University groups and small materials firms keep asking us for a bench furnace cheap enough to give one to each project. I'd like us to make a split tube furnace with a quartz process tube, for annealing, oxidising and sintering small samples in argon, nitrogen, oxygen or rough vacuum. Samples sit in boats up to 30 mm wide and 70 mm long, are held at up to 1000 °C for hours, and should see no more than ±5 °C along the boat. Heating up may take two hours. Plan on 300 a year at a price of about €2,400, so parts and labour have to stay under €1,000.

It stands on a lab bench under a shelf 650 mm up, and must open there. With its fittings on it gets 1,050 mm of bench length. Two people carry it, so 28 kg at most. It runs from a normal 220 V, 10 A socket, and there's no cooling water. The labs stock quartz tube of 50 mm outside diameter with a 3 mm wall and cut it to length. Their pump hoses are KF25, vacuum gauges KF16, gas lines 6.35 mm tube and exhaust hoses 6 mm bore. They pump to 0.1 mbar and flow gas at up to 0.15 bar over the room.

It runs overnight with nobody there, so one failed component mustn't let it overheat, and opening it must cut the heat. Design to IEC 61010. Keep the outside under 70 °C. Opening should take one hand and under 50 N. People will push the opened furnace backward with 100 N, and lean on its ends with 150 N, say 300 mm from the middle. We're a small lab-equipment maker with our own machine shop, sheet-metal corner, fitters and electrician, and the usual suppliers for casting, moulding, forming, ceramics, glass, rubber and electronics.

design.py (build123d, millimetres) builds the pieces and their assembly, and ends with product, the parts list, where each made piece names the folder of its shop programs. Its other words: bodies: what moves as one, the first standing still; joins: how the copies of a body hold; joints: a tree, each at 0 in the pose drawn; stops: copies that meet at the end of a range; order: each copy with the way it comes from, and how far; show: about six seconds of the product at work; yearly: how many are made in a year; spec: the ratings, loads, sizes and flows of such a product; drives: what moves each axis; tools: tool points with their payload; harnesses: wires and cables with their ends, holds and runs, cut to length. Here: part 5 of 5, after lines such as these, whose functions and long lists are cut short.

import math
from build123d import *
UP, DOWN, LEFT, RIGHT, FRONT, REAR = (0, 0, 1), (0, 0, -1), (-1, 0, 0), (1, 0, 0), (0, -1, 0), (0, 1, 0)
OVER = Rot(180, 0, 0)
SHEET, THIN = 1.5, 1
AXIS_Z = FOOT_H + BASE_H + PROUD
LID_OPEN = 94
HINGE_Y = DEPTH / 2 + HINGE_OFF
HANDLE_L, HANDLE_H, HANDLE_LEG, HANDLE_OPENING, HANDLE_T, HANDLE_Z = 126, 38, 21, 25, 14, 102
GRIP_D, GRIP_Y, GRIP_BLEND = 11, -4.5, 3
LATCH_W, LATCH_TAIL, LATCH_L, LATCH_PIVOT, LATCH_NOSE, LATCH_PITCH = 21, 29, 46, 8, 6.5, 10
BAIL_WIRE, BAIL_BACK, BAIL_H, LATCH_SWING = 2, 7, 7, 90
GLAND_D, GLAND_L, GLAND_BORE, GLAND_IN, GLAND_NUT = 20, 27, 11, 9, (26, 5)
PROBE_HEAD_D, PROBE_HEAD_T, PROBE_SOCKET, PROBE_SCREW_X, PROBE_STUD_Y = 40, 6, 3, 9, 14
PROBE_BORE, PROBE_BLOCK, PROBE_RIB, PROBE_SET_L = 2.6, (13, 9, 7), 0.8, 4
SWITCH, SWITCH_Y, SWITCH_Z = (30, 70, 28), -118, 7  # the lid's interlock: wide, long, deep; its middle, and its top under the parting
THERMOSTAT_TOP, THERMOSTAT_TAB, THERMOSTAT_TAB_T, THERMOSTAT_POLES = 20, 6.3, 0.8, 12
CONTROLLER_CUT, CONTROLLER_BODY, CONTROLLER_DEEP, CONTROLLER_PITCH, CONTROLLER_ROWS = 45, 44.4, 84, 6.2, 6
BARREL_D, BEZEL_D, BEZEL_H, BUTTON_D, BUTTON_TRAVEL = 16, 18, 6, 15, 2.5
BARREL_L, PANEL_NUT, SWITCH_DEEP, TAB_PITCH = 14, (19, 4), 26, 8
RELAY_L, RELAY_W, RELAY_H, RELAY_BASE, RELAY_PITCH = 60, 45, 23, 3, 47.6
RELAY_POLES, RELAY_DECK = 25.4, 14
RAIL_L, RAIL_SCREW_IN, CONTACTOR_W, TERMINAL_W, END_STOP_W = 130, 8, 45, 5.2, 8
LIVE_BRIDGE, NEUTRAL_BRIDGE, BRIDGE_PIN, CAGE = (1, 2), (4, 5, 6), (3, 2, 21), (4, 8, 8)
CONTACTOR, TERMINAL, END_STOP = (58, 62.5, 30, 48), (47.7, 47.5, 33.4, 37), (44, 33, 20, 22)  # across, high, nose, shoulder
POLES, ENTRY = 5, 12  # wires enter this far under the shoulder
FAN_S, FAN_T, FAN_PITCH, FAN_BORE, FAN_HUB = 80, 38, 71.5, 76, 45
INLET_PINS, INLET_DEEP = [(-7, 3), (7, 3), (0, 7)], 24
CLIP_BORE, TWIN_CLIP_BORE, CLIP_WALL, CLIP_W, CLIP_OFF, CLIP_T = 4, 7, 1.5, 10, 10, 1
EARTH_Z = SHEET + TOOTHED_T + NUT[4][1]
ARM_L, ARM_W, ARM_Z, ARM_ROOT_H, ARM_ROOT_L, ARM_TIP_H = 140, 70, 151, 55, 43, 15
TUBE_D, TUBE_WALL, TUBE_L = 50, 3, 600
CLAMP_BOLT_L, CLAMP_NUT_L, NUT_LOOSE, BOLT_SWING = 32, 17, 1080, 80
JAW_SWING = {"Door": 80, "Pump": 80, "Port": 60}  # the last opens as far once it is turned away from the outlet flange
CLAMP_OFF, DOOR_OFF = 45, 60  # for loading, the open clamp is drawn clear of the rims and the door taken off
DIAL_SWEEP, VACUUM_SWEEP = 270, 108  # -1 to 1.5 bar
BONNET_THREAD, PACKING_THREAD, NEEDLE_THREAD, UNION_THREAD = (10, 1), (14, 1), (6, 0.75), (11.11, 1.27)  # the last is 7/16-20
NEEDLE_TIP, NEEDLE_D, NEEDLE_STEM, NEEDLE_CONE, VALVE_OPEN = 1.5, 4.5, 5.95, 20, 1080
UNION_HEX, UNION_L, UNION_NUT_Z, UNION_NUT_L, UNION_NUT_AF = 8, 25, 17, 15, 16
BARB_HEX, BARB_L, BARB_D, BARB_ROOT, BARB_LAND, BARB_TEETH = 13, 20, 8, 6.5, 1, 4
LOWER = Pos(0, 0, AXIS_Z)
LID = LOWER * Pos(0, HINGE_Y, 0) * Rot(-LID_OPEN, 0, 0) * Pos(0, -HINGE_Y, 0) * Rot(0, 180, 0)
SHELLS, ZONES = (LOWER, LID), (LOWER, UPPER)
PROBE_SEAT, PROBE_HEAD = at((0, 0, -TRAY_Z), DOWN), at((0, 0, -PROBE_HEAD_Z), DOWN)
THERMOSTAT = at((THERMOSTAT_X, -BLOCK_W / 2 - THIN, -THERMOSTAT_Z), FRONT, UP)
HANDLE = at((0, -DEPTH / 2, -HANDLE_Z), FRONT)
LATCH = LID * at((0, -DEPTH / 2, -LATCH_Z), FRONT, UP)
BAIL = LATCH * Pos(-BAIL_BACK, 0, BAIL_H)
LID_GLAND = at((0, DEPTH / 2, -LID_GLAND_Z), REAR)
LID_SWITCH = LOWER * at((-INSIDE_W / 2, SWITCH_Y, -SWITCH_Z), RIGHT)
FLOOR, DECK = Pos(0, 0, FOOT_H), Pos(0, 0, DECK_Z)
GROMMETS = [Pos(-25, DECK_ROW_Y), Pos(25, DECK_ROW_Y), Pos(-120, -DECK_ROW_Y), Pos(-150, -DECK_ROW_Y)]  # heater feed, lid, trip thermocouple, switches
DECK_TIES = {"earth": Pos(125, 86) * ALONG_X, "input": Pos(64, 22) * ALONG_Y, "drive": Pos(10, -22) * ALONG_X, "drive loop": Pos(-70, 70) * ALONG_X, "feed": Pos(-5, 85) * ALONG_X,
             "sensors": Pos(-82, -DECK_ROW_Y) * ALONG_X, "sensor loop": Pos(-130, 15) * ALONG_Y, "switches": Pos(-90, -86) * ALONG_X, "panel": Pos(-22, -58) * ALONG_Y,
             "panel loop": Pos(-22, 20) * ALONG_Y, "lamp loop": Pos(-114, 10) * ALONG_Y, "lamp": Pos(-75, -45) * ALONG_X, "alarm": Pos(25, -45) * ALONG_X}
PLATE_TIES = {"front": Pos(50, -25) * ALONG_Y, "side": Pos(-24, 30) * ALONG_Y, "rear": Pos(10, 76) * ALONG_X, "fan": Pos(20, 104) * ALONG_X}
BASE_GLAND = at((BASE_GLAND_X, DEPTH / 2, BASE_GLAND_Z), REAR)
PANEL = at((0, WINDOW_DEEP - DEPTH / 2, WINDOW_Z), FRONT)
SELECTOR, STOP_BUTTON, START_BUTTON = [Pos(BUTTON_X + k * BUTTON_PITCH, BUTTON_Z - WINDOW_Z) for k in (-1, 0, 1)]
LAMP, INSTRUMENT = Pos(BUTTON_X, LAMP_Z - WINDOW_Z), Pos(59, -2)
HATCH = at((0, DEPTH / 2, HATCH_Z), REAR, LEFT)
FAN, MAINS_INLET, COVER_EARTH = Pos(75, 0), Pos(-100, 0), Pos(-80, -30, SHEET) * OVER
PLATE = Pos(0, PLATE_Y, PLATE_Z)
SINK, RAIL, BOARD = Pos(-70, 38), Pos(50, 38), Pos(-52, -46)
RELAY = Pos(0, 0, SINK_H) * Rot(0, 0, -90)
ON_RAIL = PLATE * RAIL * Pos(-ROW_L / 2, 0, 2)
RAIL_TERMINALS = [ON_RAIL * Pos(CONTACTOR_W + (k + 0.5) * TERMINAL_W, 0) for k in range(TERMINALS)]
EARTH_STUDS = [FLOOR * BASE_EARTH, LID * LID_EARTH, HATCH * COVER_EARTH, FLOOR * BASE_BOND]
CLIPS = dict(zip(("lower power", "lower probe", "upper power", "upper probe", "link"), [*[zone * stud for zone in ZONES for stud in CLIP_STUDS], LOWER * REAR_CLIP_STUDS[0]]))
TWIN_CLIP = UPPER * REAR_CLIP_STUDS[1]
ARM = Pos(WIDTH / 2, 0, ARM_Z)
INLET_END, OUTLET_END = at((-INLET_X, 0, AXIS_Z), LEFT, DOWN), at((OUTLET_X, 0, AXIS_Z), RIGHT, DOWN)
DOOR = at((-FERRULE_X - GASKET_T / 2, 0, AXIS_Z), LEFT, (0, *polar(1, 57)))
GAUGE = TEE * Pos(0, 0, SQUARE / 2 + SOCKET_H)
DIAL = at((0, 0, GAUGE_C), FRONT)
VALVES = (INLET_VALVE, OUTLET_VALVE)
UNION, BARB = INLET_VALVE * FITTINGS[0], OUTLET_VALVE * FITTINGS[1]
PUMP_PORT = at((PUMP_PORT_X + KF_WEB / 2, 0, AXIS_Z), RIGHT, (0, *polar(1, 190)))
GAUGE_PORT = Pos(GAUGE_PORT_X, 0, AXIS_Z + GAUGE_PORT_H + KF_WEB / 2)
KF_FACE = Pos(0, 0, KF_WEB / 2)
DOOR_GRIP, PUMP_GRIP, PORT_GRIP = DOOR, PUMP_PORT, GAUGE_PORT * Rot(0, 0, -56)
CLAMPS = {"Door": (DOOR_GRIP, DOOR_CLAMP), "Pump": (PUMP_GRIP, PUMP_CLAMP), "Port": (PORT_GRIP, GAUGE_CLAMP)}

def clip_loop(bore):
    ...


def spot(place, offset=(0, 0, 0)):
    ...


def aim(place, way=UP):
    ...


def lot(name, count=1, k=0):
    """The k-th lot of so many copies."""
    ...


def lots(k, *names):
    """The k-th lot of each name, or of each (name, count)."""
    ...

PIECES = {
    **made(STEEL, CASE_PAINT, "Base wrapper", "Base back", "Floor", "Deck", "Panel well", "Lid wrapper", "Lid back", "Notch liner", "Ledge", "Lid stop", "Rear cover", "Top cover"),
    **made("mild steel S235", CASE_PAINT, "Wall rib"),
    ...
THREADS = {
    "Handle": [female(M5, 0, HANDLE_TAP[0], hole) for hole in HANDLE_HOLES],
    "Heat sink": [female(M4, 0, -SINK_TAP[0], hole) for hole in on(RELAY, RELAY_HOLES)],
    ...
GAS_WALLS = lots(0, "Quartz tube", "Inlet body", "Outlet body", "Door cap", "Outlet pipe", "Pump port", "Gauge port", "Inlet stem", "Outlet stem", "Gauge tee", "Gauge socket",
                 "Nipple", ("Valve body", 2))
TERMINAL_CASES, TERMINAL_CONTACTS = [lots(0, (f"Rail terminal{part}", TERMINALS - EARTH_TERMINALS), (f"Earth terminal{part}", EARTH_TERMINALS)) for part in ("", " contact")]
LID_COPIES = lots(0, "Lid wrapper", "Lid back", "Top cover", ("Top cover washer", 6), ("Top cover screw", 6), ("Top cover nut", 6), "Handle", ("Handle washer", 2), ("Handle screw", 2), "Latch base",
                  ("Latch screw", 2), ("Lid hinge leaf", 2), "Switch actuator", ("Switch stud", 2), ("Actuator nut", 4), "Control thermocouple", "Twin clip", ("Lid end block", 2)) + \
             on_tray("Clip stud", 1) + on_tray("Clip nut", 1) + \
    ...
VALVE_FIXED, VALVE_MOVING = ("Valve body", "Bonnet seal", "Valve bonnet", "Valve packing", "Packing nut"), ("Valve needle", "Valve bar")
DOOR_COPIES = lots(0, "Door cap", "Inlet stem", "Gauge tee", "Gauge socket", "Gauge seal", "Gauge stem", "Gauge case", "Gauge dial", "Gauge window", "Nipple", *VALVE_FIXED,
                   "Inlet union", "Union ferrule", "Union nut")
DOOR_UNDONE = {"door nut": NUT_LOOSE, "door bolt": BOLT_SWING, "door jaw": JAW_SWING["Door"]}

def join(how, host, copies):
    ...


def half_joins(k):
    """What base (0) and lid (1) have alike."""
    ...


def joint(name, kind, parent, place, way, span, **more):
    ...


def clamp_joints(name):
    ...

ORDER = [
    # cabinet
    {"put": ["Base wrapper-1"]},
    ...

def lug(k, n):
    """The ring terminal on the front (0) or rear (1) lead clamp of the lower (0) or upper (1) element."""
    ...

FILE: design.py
def earth_lug(k, way):
    """The ring terminal on a stud of floor (0 and 3), lid (1) or rear cover (2)."""
    return {"on": f"Earth stud-{k + 1}", "by": "ring M4", "at": spot(EARTH_STUDS[k], (0, 0, EARTH_Z)), "out": list(way), "row": aim(EARTH_STUDS[k])}


def contactor_pole(n, side):
    """Pole n from the left, at the front (-1) or the rear (1)."""
    return {"on": "Contactor-1", "by": "ferrule", "at": spot(ON_RAIL, ((n - 0.5) * CONTACTOR_W / POLES, side * CONTACTOR[0] / 2, CONTACTOR[3] - ENTRY)), "out": [0, side, 0]}


def rail_pole(n, side):
    return {"on": TERMINAL_CONTACTS[n - 1], "by": "ferrule", "at": spot(RAIL_TERMINALS[n - 1], (0, side * TERMINAL[0] / 2, TERMINAL[3] - ENTRY)), "out": [0, side, 0]}


def relay_pole(end, side):
    """A screw of the relay's mains end (-1) or control end (1)."""
    seat = (end * (RELAY_PITCH + 1) / 2, side * RELAY_POLES / 2, RELAY_DECK + 1)
    return {"on": "Relay terminals-1", "by": "fork M3" if end > 0 else "ring M4", "at": spot(PLATE * SINK * RELAY, seat), "out": [0, -end, 0], "row": list(UP)}


def inlet_tab(n):
    return {"on": "Mains inlet-1", "by": "spade 6.3", "at": spot(HATCH * MAINS_INLET, (*INLET_PINS[n], SHEET - INLET_DEEP)), "out": list(FRONT), "row": list(UP)}


def switch_tabs(copy, place, row=RIGHT):
    return {"on": copy, "by": "spade 2.8", "at": spot(PANEL * place, (0, 0, -SWITCH_DEEP)), "out": list(REAR), "row": list(row), "pitch": TAB_PITCH}


def controller_pair(column, pair):
    """The lower (-1) or upper (1) pair of screws in the left (-1) or right (1) column."""
    seat = (column * (CONTROLLER_BODY - 9) / 2, 2 * pair * CONTROLLER_PITCH, 2 - CONTROLLER_DEEP)
    return {"on": "Controller terminals-1", "by": "screw", "at": spot(PANEL * INSTRUMENT, seat), "out": list(REAR), "row": list(UP), "pitch": CONTROLLER_PITCH}


def probe_pair(k):
    return {"on": lot("Probe terminal", 2, k)[0], "by": "screw", "at": spot(ZONES[k] * PROBE_HEAD, (0, 3.5, PROBE_HEAD_T + PROBE_BLOCK[2] + 1)), "out": aim(ZONES[k], FRONT),
            "row": list(RIGHT), "pitch": 2 * PROBE_SCREW_X}


def on_board(ref):
    return {"board": "Trip board-1", "ref": ref}


def held_by(copy, place):
    return {"by": copy, "at": spot(place), "along": aim(place)}


def clip(name):
    return held_by(f"Cable clip-{list(CLIPS).index(name) + 1}", CLIPS[name] * clip_loop(CLIP_BORE))


def deck_tie(name, z):
    return {"tie": "Deck-1", "at": spot(DECK * DECK_TIES[name], (0, 0, z)), "along": aim(DECK_TIES[name], RIGHT)}


def plate_tie(name):
    return {"tie": "Component plate-1", "at": spot(PLATE * PLATE_TIES[name], (0, 0, 2.5)), "along": aim(PLATE_TIES[name], RIGHT)}


def single(name, net, colour, start, end, *way):
    """One power wire on the drawer."""
    return {"name": name, "after": ON_BENCH, "ends": {"a": start, "b": end}, "runs": [["a", *way, "b"]], "wires": [[net, "a.1", "b.1", f"{POWER_WIRE} {colour}", 0 if net == "PE" else AMPS + CONTROL_AMPS]]}


def sleeved(*way):
    """A run in braided glass sleeving, near a hot zone."""
    return {"via": list(way), "cover": "white braid"}


def control(net, start, end, warm=False):
    return [net, start, end, f"{CONTROL_WIRE}{' PTFE' * warm} {'blue' if net == 'N' else 'red'}", CONTROL_AMPS]


def probe_cable(start, end, net):
    return {"kind": PROBE_CABLE, "d": PROBE_CABLE_D, "from": start, "to": end, "cores": [[f"{net}+", "1", "1", "green", 0], [f"{net}-", "2", "2", "white", 0]]}


POWER_WIRE, AMPS, CONTROL_WIRE, CONTROL_AMPS = "1.5 mm2 silicone", 6.8, "0.5 mm2", 0.15
EARTH_WIRE = f"{POWER_WIRE} green-yellow"
# At 1200 C the floor of a tray reaches 320 to 400 C in its middle and 280 to 350 C at the hottest clip; 20 K more if the fan fails.
HOT_WIRE = "1.5 mm2 mica glass 600 V"  # nickel-clad strands in mica tape and glass braid, for 450 C (UL 5107), with bare nickel lugs
PROBE_CABLE, PROBE_CABLE_D = "2x0.22 glass-braided type K thermocouple cable, twisted", 3.2  # for 480 C; its strands are of thermocouple grade, so a hot head adds no error
ON_BENCH, IN_CABINET = "Drawer screw-1", "Panel nut-1"

# Supply: 220 V 50 Hz, 7 A, by the C14 inlet with its 10 A fuse. Rail terminals: 1 and 2 L, 3 fan, 4 to 6 N, 7 and 8 PE.
# Heater, 220 V 6.8 A: L, solid state relay, contactor pole 1, lower element, upper element, contactor pole 2, N.
# Control, 220 V 0.15 A: L, the trip board's 1 A fuse, the selector, and on to controller, lamp and the board's own supply.
#   The contactor's coil (pole 5) lies in series with lid switch, stop button, start button and trip relay; pole 4 holds it in across the start button.
#   The fan's thermostat is fed ahead of the selector, so the fan runs on until the hot zone has cooled.
# Trip, 12 V from the board: 1235 C, a broken trip thermocouple or the controller's alarm contact (set 30 K over the program's top) drops the trip relay
#   and lights the red stop button, 15 mA. Both stay so, and the start button is dead, until the selector is turned off.
# Signals: control thermocouple to the controller, trip thermocouple to the trip board, 12 V from the controller to the solid state relay.
# Earth: from the inlet to the rail's earth terminals, from there to the studs of floor and rear cover, and from the floor to the lid.
# Panel and controller are wired before the drawer goes in. Each wire from cabinet to drawer has a loop that lets it out by 210;
#   there every terminal screw and the board's fuse lie in the open, and these wires are connected.
# The lower hot zone's three wires have the slack to lift it 125, clear of the rim, where they are connected; its thermostat is plugged from above, and then hooded.
HARNESSES = [
    single("Mains live", "L", "brown", inlet_tab(0), rail_pole(2, 1), 90, [85, 92, 84]),  # IEC 60320: from outside, with earth on top, line is the left pin
    single("Mains neutral", "N", "blue", inlet_tab(1), rail_pole(6, 1), 40),
    single("Mains earth", "PE", "green-yellow", inlet_tab(2), rail_pole(8, 1), 75, [118, 92, 58]),
    single("Cover earth", "PE", "green-yellow", earth_lug(2, RIGHT), rail_pole(7, 1), 85, [108, 118, 35]),
    single("Relay live", "L", "brown", rail_pole(1, 1), relay_pole(-1, -1), 180, [40, 100, 78], [-20, 96, 86], [-65, 93, 86]),
    single("Relay feed", "HL", "brown", contactor_pole(1, 1), relay_pole(-1, 1), 90, [-22, 98, 66]),
    single("Contactor neutral", "N", "blue", rail_pole(5, 1), contactor_pole(2, 1), 95, [50, 108, 58]),
    {
        "name": "Control",
        "after": ON_BENCH,
        "ends": {"board": on_board("J1"), "hold in": contactor_pole(4, -1), "hold out": contactor_pole(4, 1), "coil in": contactor_pole(5, -1), "coil out": contactor_pole(5, 1),
                 "live": rail_pole(1, -1), "fan": rail_pole(3, -1), "neutral": rail_pole(6, -1)},
        "holds": {name: plate_tie(name) for name in ("front", "side", "rear")},
        "runs": [
            ["board", 55, "front"], ["front", 55, "hold in"], ["front", 55, "coil in"], ["front", 48, "live"], ["front", 50, "fan"], ["front", 60, "neutral"],
            ["board", 105, [22, -8, 32], [0, 11, 29], "side", 65, "rear"], ["rear", 60, "hold out"], ["rear", 65, "coil out"],
        ],
        "wires": [
            control("RUN", "board.1", "hold in.1"), control("HOLD", "board.2", "hold out.1"), control("COIL", "board.3", "coil in.1"), control("N", "board.4", "coil out.1"),
            control("N", "board.5", "neutral.1"), control("FAN", "board.6", "fan.1"), ["L", "board.7", "live.1", f"{POWER_WIRE} brown", CONTROL_AMPS],
        ],
    },
    {
        "name": "Fan",
        "after": ON_BENCH,
        "ends": {"fan": {"on": "Fan frame-1", "by": "lead", "at": spot(HATCH * FAN, (-FAN_S / 2, -25, 2 - FAN_T)), "out": list(RIGHT), "row": list(UP)},
                 "live": rail_pole(3, 1), "neutral": rail_pole(4, 1)},
        "holds": {"tie": plate_tie("fan")},
        "runs": [["fan", 60, "tie"], ["tie", 75, "live"], ["tie", 80, "neutral"]],
        "wires": [["FAN", "live.1", "fan.1", "0.75 mm2 brown", 0.1], ["N", "neutral.1", "fan.2", "0.75 mm2 blue", 0.1]],
    },
    {
        "name": "Panel",
        "after": IN_CABINET,
        "ends": {"board": {**on_board("J3"), "fitted_in_place": True},  # the wires are screwed into this plug once they are laid
                 "selector": switch_tabs("Selector-1", SELECTOR), "stop": switch_tabs("Stop switch-1", STOP_BUTTON),
                 "start": switch_tabs("Start switch-1", START_BUTTON), "lamp": switch_tabs("Lamp-1", LAMP), "supply": controller_pair(-1, -1),
                 "lid": {"on": "Lid switch-1", "by": "lead", "at": spot(LID_SWITCH, (0, -SWITCH[1], SWITCH[2] / 2)), "out": list(DOWN), "row": list(REAR)},
                 "thermostat": {"on": "Thermostat tabs-1", "by": "flag 6.3", "at": spot(LOWER * THERMOSTAT, (-THERMOSTAT_TAB / 2, 0, THERMOSTAT_TOP - 4)), "out": list(DOWN), "row": list(RIGHT),
                                "pitch": THERMOSTAT_POLES, "after": "@hot zone 1"}},
        "holds": {"loop": deck_tie("panel loop", -4), "tie": deck_tie("panel", -4), "side": deck_tie("switches", -2.5),
                  "fork": {"at": spot(DECK * GROMMETS[3], (0, 0, 14)), "along": list(UP)}},
        "runs": [["board", 175, [-28, -35, 76], [-22, 20, 72], [-22, 40, 90], "loop", 85, "tie"],
                 ["tie", 95, "selector"], ["tie", 80, "stop"], ["tie", 80, "start"], ["tie", 50, "lamp"], ["tie", 110, "supply"],
                 ["tie", 85, "side", 105, [-140, -104, 92], "fork"], ["fork", 37, "lid"], ["fork", 50, "thermostat"]],
        "wires": [
            control("N", "board.1", "lamp.1"), control("N", "lamp.1", "supply.2"), control("LF", "board.2", "selector.1"), control("LS", "board.3", "selector.2"),
            control("LS", "board.4", "lamp.2"), control("LS", "lamp.2", "supply.1"), control("LS", "selector.2", "lid.1", warm=True), control("LID", "lid.2", "stop.1", warm=True),
            control("RUN", "board.6", "stop.2"), control("RUN", "board.7", "start.1"), control("HOLD", "board.8", "start.2"),
            control("LF", "selector.1", "thermostat.1", warm=True), control("FAN", "thermostat.2", "board.5", warm=True),
        ],
    },
    {
        "name": "Trip lamp",
        "after": IN_CABINET,
        "ends": {"board": on_board("J6"), "lamp": switch_tabs("Stop switch-1", STOP_BUTTON, UP), "alarm": controller_pair(1, -1)},
        "holds": {"loop": deck_tie("lamp loop", -3), "tie": deck_tie("lamp", -3), "side": deck_tie("alarm", -2.5)},
        "runs": [["board", 195, [-128, -8, 44], [-119, 42, 75], "loop", 85, "tie"], ["tie", 110, "lamp"], ["tie", 108, [-24, -40, 96], "side", 115, [66, -22, 80], "alarm"]],
        "wires": [[net, start, end, f"{CONTROL_WIRE} {colour}", 0.015] for net, start, end, colour in
                  (("+12V", "board.1", "alarm.1", "orange"), ("LAMP", "board.2", "alarm.2", "grey"), ("LAMP", "board.3", "lamp.1", "grey"), ("GND", "board.4", "lamp.2", "black"))],
    },
    {
        "name": "Relay drive",
        "after": IN_CABINET,
        "ends": {"output": controller_pair(-1, 1), "plus": relay_pole(1, 1), "minus": relay_pole(1, -1)},
        "holds": {"tie": deck_tie("drive", -2), "loop": deck_tie("drive loop", -2), "fork": {"at": [-85, -12, 86], "along": list(RIGHT)}},
        "runs": [{"via": ["output", 60, "tie", 145, [-22, -15, 99], [-45, 30, 105], "loop", 135, [-104, 35, 100], "fork"], "cover": "twisted"}, ["fork", 45, "plus"], ["fork", 30, "minus"]],
        "wires": [["DRIVE+", "output.1", "plus.1", f"{CONTROL_WIRE} violet", 0.02], ["DRIVE-", "output.2", "minus.1", f"{CONTROL_WIRE} white", 0.02]],
    },
    {
        "name": "Sensors",
        "after": IN_CABINET,
        "ends": {"probe": probe_pair(0), "input": on_board("J4")},
        "holds": {"clip": clip("lower probe"), "tie": deck_tie("sensors", SHEET + 2.5), "loop": deck_tie("sensor loop", -2)},
        "runs": [sleeved("probe", 69.5, "clip", 195, [22, -82, 134], [46, -98, 128], [30, -120, 121], [-20, -114, 119], "tie"),
                 ["tie", 195, spot(DECK * GROMMETS[2]), [-126, -85, 84], "loop", 210, [-134, 45, 75], [-142, -20, 42], "input"]],
        "cables": [probe_cable("probe", "input", "TRIP")],
    },
    {
        "name": "Heater feed",
        "after": IN_CABINET,
        "ends": {"pole": contactor_pole(1, -1), "lower in": lug(0, 0)},
        "holds": {"tie": deck_tie("feed", -3), "tray clip": clip("lower power")},
        "runs": [sleeved("pole", 170, [11, -10, 80], [14, 40, 100], "tie", 245, spot(DECK * GROMMETS[0]), [-12, 92, 127], [2, 55, 124], [-35, 36, 124], [-70, 36, 126], "tray clip", 55, "lower in")],
        "wires": [["H1", "pole.1", "lower in.1", f"{HOT_WIRE} brown", AMPS]],
    },
    {
        "name": "Earth",
        "after": IN_CABINET,
        "ends": {"stud": earth_lug(0, FRONT), "rail": rail_pole(8, -1)},
        "runs": [["stud", 250, [150, -25, 35], [115, -45, 45], "rail"]],
        "wires": [["PE", "stud.1", "rail.1", EARTH_WIRE]],
    },
    {
        "name": "Lid",
        "after": "Hinge screw-8",
        "ends": {"upper in": lug(1, 0), "upper out": lug(1, 1), "lid earth": earth_lug(1, aim(LID)), "probe": probe_pair(1),
                 "lower out": lug(0, 1), "pole": contactor_pole(2, -1), "earth": earth_lug(3, FRONT), "input": controller_pair(1, 1)},
        "holds": {
            "lid gland": held_by("Conduit gland-2", LID * LID_GLAND * Pos(0, 0, GLAND_L / 2)),
            "base gland": held_by("Conduit gland-1", BASE_GLAND * Pos(0, 0, GLAND_L / 2)),
            "lid fork": {"at": spot(LID, (0, 112, -85)), "along": aim(LID, DOWN)},
            "base fork": {"at": spot(DECK * GROMMETS[1], (0, 0, -10)), "along": list(DOWN)},
            "twin clip": held_by("Twin clip-1", TWIN_CLIP * clip_loop(TWIN_CLIP_BORE)),
            "power clip": clip("upper power"),
            "probe clip": clip("upper probe"),
            "link clip": clip("link"),
            "tie": deck_tie("input", -2.5),
            "earth tie": deck_tie("earth", -2.5),
        },
        "runs": [
            {"via": ["base gland", 380, [70, 280, 90], "lid gland"], "cover": "conduit 14"},
            ["lid gland", 55, "lid fork"],
            ["lid gland", 110, spot(LID, (-25, 112, -58)), "lid earth"],
            sleeved("lid fork", 50, "probe clip", 66, "probe"),
            sleeved("lid fork", 56, "twin clip"),
            sleeved("twin clip", 110, "power clip", 40, "upper in"),
            sleeved("twin clip", 80, "upper out"),
            sleeved("base gland", 240, [100, 70, 128], [55, 48, 125], [0, 76, 134], "link clip", 90, "lower out"),
            ["base gland", 150, [85, 108, 146], [35, 110, 140], spot(DECK * GROMMETS[1], (0, 0, 6)), "base fork"],
            ["base fork", 170, [24, 60, 97], [21, -6, 80], "pole"],
            ["base fork", 110, [60, 100, 98], "earth tie", 115, [152, 86, 70], "earth"],
            ["base fork", 110, [45, 85, 96], "tie", 80, "input"],
        ],
        "wires": [
            ["H2", "lower out.1", "upper in.1", f"{HOT_WIRE} black", AMPS],
            ["HN", "upper out.1", "pole.1", f"{HOT_WIRE} blue", AMPS],
            ["PE", "earth.1", "lid earth.1", EARTH_WIRE],
        ],
        "cables": [probe_cable("probe", "input", "TC")],
    },
]

product = {
    "name": "Split tube furnace with quartz tube",
    "yearly": 300,
    "pieces": {name: {**piece, **({"threads": THREADS[name]} if name in THREADS else {})} for name, piece in PIECES.items()},
    "bodies": {
        "cabinet": ["Base wrapper-1"],  # with it: supports and saddles, which are set in their slots, and the tube, whose glands are bolted to them
        "lid": LID_COPIES,
        "door": DOOR_COPIES,
        "door clamp": ["Door clamp-1"],
        "latch": ["Latch lever-1"],
        "bail": ["Latch bail-1"],
        "inlet valve": lots(0, *VALVE_MOVING),
        "outlet valve": lots(1, *VALVE_MOVING),
        **{f"{name.lower()} {part}": [f"{name} clamp {part}-1"] for name in CLAMPS for part in ("jaw", "bolt", "nut")},
        "pointer": ["Gauge pointer-1"],
        "selector": ["Selector knob-1"],
        "stop": ["Stop button-1"],
        "start": ["Start button-1"],
        "fan": ["Fan rotor-1"],
    },
    "joins": [
        *half_joins(0),
        *half_joins(1),
        *join("weld", "Base wrapper-1", lots(0, "Floor", "Deck", "Panel well")),
        *[pair for host in ("Base wrapper-1", "Deck-1") for pair in join("weld", host, lot("Wall rib", 2, 2))],
        *join("weld", "Base back-1", lots(0, "Floor", "Deck", ("Lid stop", 2))),
        *join("weld", "Lid wrapper-1", lot("Switch stud", 2)),  # by capacitor discharge
        *join("press", "Base wrapper-1", lot("Arm nut", 8) + lot("Leg nut", 4)),
        *[[nut, leg, "press"] for nut, leg in zip(lot("Foot nut", 2, 1), lot("Rear leg", 2))],
        *join("press", "Base back-1", lot("Rear cover nut", 4)),
        *join("press", "Floor-1", lots(0, ("Foot nut", 2), ("Plate standoff", 2)) + ["Earth stud-1", "Earth stud-4"]),
        *join("press", "Deck-1", lot("Shield standoff", 4)),
        *join("press", "Top cover-1", lot("Shield standoff", 4, 1)),
        *join("press", "Tray-1", lots(0, ("Thermostat stud", 2), ("Hood stud", 2))),
        *join("press", "Rear cover-1", ["Earth stud-3"]),
        *join("press", "Lid wrapper-1", lot("Top cover nut", 6)[1::2]),
        *join("press", "Lid back-1", lot("Top cover nut", 6)[::2] + ["Earth stud-2"]),
        *join("press", "Component plate-1", lots(0, ("Plate nut", 8), ("Board standoff", 4))),
        *join("clamp", "Rail-1", lot("Rail end stop", 2)),
        *[[f"{name} bridge-1", TERMINAL_CASES[n - 1], "press"]  # plugged into sprung contacts
          for name, terminals in (("Live", LIVE_BRIDGE), ("Neutral", NEUTRAL_BRIDGE)) for n in terminals],
        *join("clamp", "Controller-1", ["Controller clip-1"]),
        ["Pump clamp-1", "Pump port-1", "clamp"],  # clamp and blank come off by hand for the pump's hose
        ["Port clamp-1", "Gauge port-1", "clamp"],  # and these for a vacuum gauge
        *join("glue", "Controller-1", lots(0, "Controller display", ("Controller key", 4))),  # the bought unit's front, whose keys give under a finger
        *join("crimp", "Gauge case-1", ["Gauge window-1", "Gauge dial-1"]),
        *join("weld", "Outlet pipe-1", lots(0, "Outlet body", "Pump port", "Gauge port", "Outlet stem")),
        *join("weld", "Door cap-1", ["Inlet stem-1"]),
        *join("weld", "Gauge tee-1", ["Gauge socket-1"]),
        *join("rests", "Quartz tube-1", lot("Tube plug", 2)),  # the left one is hooked out through the door for loading
        *join("press", "Quartz tube-1", lot("Tube O-ring", 4)),  # no press fits: the flange screws wedge the rings on to the tube
        *[[seal, seat, "press"] for seal, seat in zip(lot("Tube O-ring", 4), lots(0, "Inlet sleeve", "Inlet body", "Outlet sleeve", "Outlet body"))],
    ],
    "joints": [
        joint("lid", "hinge", "cabinet", LOWER * Pos(0, HINGE_Y), RIGHT, [0, LID_OPEN], after={"bail": 30}),
        joint("latch", "hinge", "lid", LATCH * Pos(0, 0, LATCH_PIVOT), REAR, [0, LATCH_SWING], after={"bail": LATCH_SWING},
              holds_by="hand"),  # hooked on the keeper, it stays shut by lying 1 past centre
        joint("bail", "hinge", "latch", BAIL, FRONT, [0, LATCH_SWING], slack=True),
        joint("door clamp", "slide", "cabinet", DOOR_GRIP, REAR, [0, CLAMP_OFF], after=DOOR_UNDONE, comes_out=True,
              holds_by=["Door clamp-1", "Inlet body-1"]),  # shut, it grips both rims; open, it is free in the hand
        joint("door", "slide", "cabinet", DOOR, UP, [0, DOOR_OFF], after={**DOOR_UNDONE, "door clamp": CLAMP_OFF}, comes_out=True, holds_by=["Door clamp-1", "Door cap-1"]),
        *[joint(name, "screw", host, VALVES[k], UP, [0, VALVE_OPEN], pitch=NEEDLE_THREAD[1], holds_by=lots(k, "Valve packing", "Valve needle"))
          for k, (name, host) in enumerate((("inlet valve", "door"), ("outlet valve", "cabinet")))],
        *[part for name in CLAMPS for part in clamp_joints(name)],
        joint("pointer", "hinge", "door", GAUGE * DIAL, UP, [VACUUM_SWEEP - DIAL_SWEEP, VACUUM_SWEEP], holds_by="load"),
        joint("selector", "hinge", "cabinet", PANEL * SELECTOR, DOWN, [0, 90], holds_by=["Selector-1", "Selector knob-1"]),
        joint("stop", "slide", "cabinet", PANEL * STOP_BUTTON, DOWN, [0, BUTTON_TRAVEL]),
        joint("start", "slide", "cabinet", PANEL * START_BUTTON, DOWN, [0, BUTTON_TRAVEL]),
        joint("fan", "hinge", "cabinet", HATCH * FAN, UP, None),
    ],

    "stops": [
        {"joint": "lid", "at": 0, "between": ["Lid back-1", "Buffer-1"]},
        {"joint": "lid", "at": LID_OPEN, "between": ["Heater block-2", "Heater block-1"]},
        *[{"joint": name, "at": angle, "between": lots(k, "Valve needle", stop)}
          for k, name in enumerate(("inlet valve", "outlet valve")) for angle, stop in ((0, "Valve body"), (VALVE_OPEN, "Valve bonnet"))],
        *[{"joint": f"{name.lower()} nut", "at": 0, "between": [f"{name} clamp nut-1", f"{name} clamp jaw-1"]} for name in CLAMPS],
    ],
    "drives": [{"joint": "fan", "by": ["Fan frame-1", "Fan rotor-1"], "rated": 0.005, "peak": 0.008, "speed": 15600}],
    "tools": [{"on": "Quartz tube-1", "at": [0, 0, AXIS_Z - TUBE_D / 2 + TUBE_WALL], "payload_kg": 0.3}],
    "harnesses": HARNESSES,
    "order": ORDER,
    "show": [
        {"move": {"door nut": NUT_LOOSE, "bail": 45}, "seconds": 0.4},
        {"move": {"door bolt": BOLT_SWING, "lid": LID_OPEN, "latch": LATCH_SWING, "bail": LATCH_SWING}, "seconds": 1},
        {"move": {"door jaw": JAW_SWING["Door"], "bail": 69}, "seconds": 0.3},
        *[{"move": {name: to}, "seconds": 0.25} for name, to in (("door clamp", CLAMP_OFF), ("door", DOOR_OFF), ("door", 0), ("door clamp", 0))],
        {"move": {"door jaw": 0, "latch": 45, "bail": 32}, "seconds": 0.3},
        {"move": {"door bolt": 0, "latch": 0, "bail": 0}, "seconds": 0.3},
        {"move": {"door nut": 0}, "seconds": 0.4},
        {"move": {"pointer": VACUUM_SWEEP}, "seconds": 0.4},  # pump and gas bottle stand apart; in use the pump's hose takes the blank's place
        {"move": {"inlet valve": VALVE_OPEN, "pointer": -15}, "seconds": 0.5},
        {"move": {"outlet valve": VALVE_OPEN, "pointer": 0, "selector": 90}, "seconds": 0.5},
        {"light": True, "seconds": 0.2},
        {"move": {"start": BUTTON_TRAVEL}, "seconds": 0.15},
        {"move": {"start": 0}, "seconds": 0.15},
        {"move": {"fan": 1440}, "seconds": 0.5, "steady": True},  # it runs at full speed for as long as the hot zone is warm
        {"move": {"stop": BUTTON_TRAVEL}, "seconds": 0.15},
        {"move": {"stop": 0}, "seconds": 0.15},
    ],
    "spec": {
        "size": [930, None, 560],
        "grams": 22700,
        "volts": 220,
        "watts": 1500,
        "ip": 20,
        "hot": {**dict.fromkeys(lot("Heating coil", 8), 1280), **dict.fromkeys(lots(0, ("Short link", 4), ("Long link", 2), ("Coil lead", 4)), 1000)},
        "loads": [{"on": "Arm-2", "newtons": 150, "way": list(DOWN), "at": spot(ARM, (ARM_L - 5, 0, 0))},  # a hand leans on an arm
                  {"on": "Handle-1", "newtons": 100, "way": list(REAR), "at": spot(LID * HANDLE, (0, GRIP_Y, HANDLE_H - GRIP_D / 2))}],  # or pushes the open lid on its stops; its front feet lift from about 115 N
        "range_c": [20, 1200],  # with an empty, unplugged tube it loses 890 W at 1100 C and 1130 W at 1200 C; the hot coils give 1450 W, and 1170 W at 198 V
        "mbar": 0.05,
        "bar": 0.2,
        "bake_c": 150,  # of tube, glands and valves, for their FKM seals; the dial gauge comes off first
        "meets": ["Ar", "N2", "O2"],
        "vacuum": GAS_WALLS,
        "wetted": GAS_WALLS + lots(0, "Inlet union", "Hose barb", ("Valve needle", 2), ("Valve bonnet", 2), ("Tube plug", 2)),
        "flows": [{"of": "argon", "bar": 0.2, "in": spot(UNION, (0, 0, UNION_L - 5)), "out": spot(BARB, (0, 0, BARB_HEX + BARB_L - 2)), "bore": 1,
                   "open": {"inlet valve": VALVE_OPEN, "outlet valve": VALVE_OPEN}, "shut": {"inlet valve": 0, "outlet valve": 0}}],
        "mates": [
            ["Pump port-1", "KF25 flange", spot(PUMP_PORT * OVER * KF_FACE), list(RIGHT)],
            ["Gauge port-1", "KF16 flange", spot(GAUGE_PORT * OVER * KF_FACE), list(UP)],
            ["Inlet sleeve-1", "quick coupling 50", spot(INLET_END), list(RIGHT)],
            ["Outlet sleeve-1", "quick coupling 50", spot(OUTLET_END), list(LEFT)],
            ["Quartz tube-1", "tube 50"],
            ["Pump ring-1", "KF25 ring"],
            ["Port ring-1", "KF16 ring"],
            ["Pump clamp-1", "KF25 clamp"],
            ["Port clamp-1", "KF16 clamp"],
            ["Gauge socket-1", "G1/4"],
        ],
    },
}
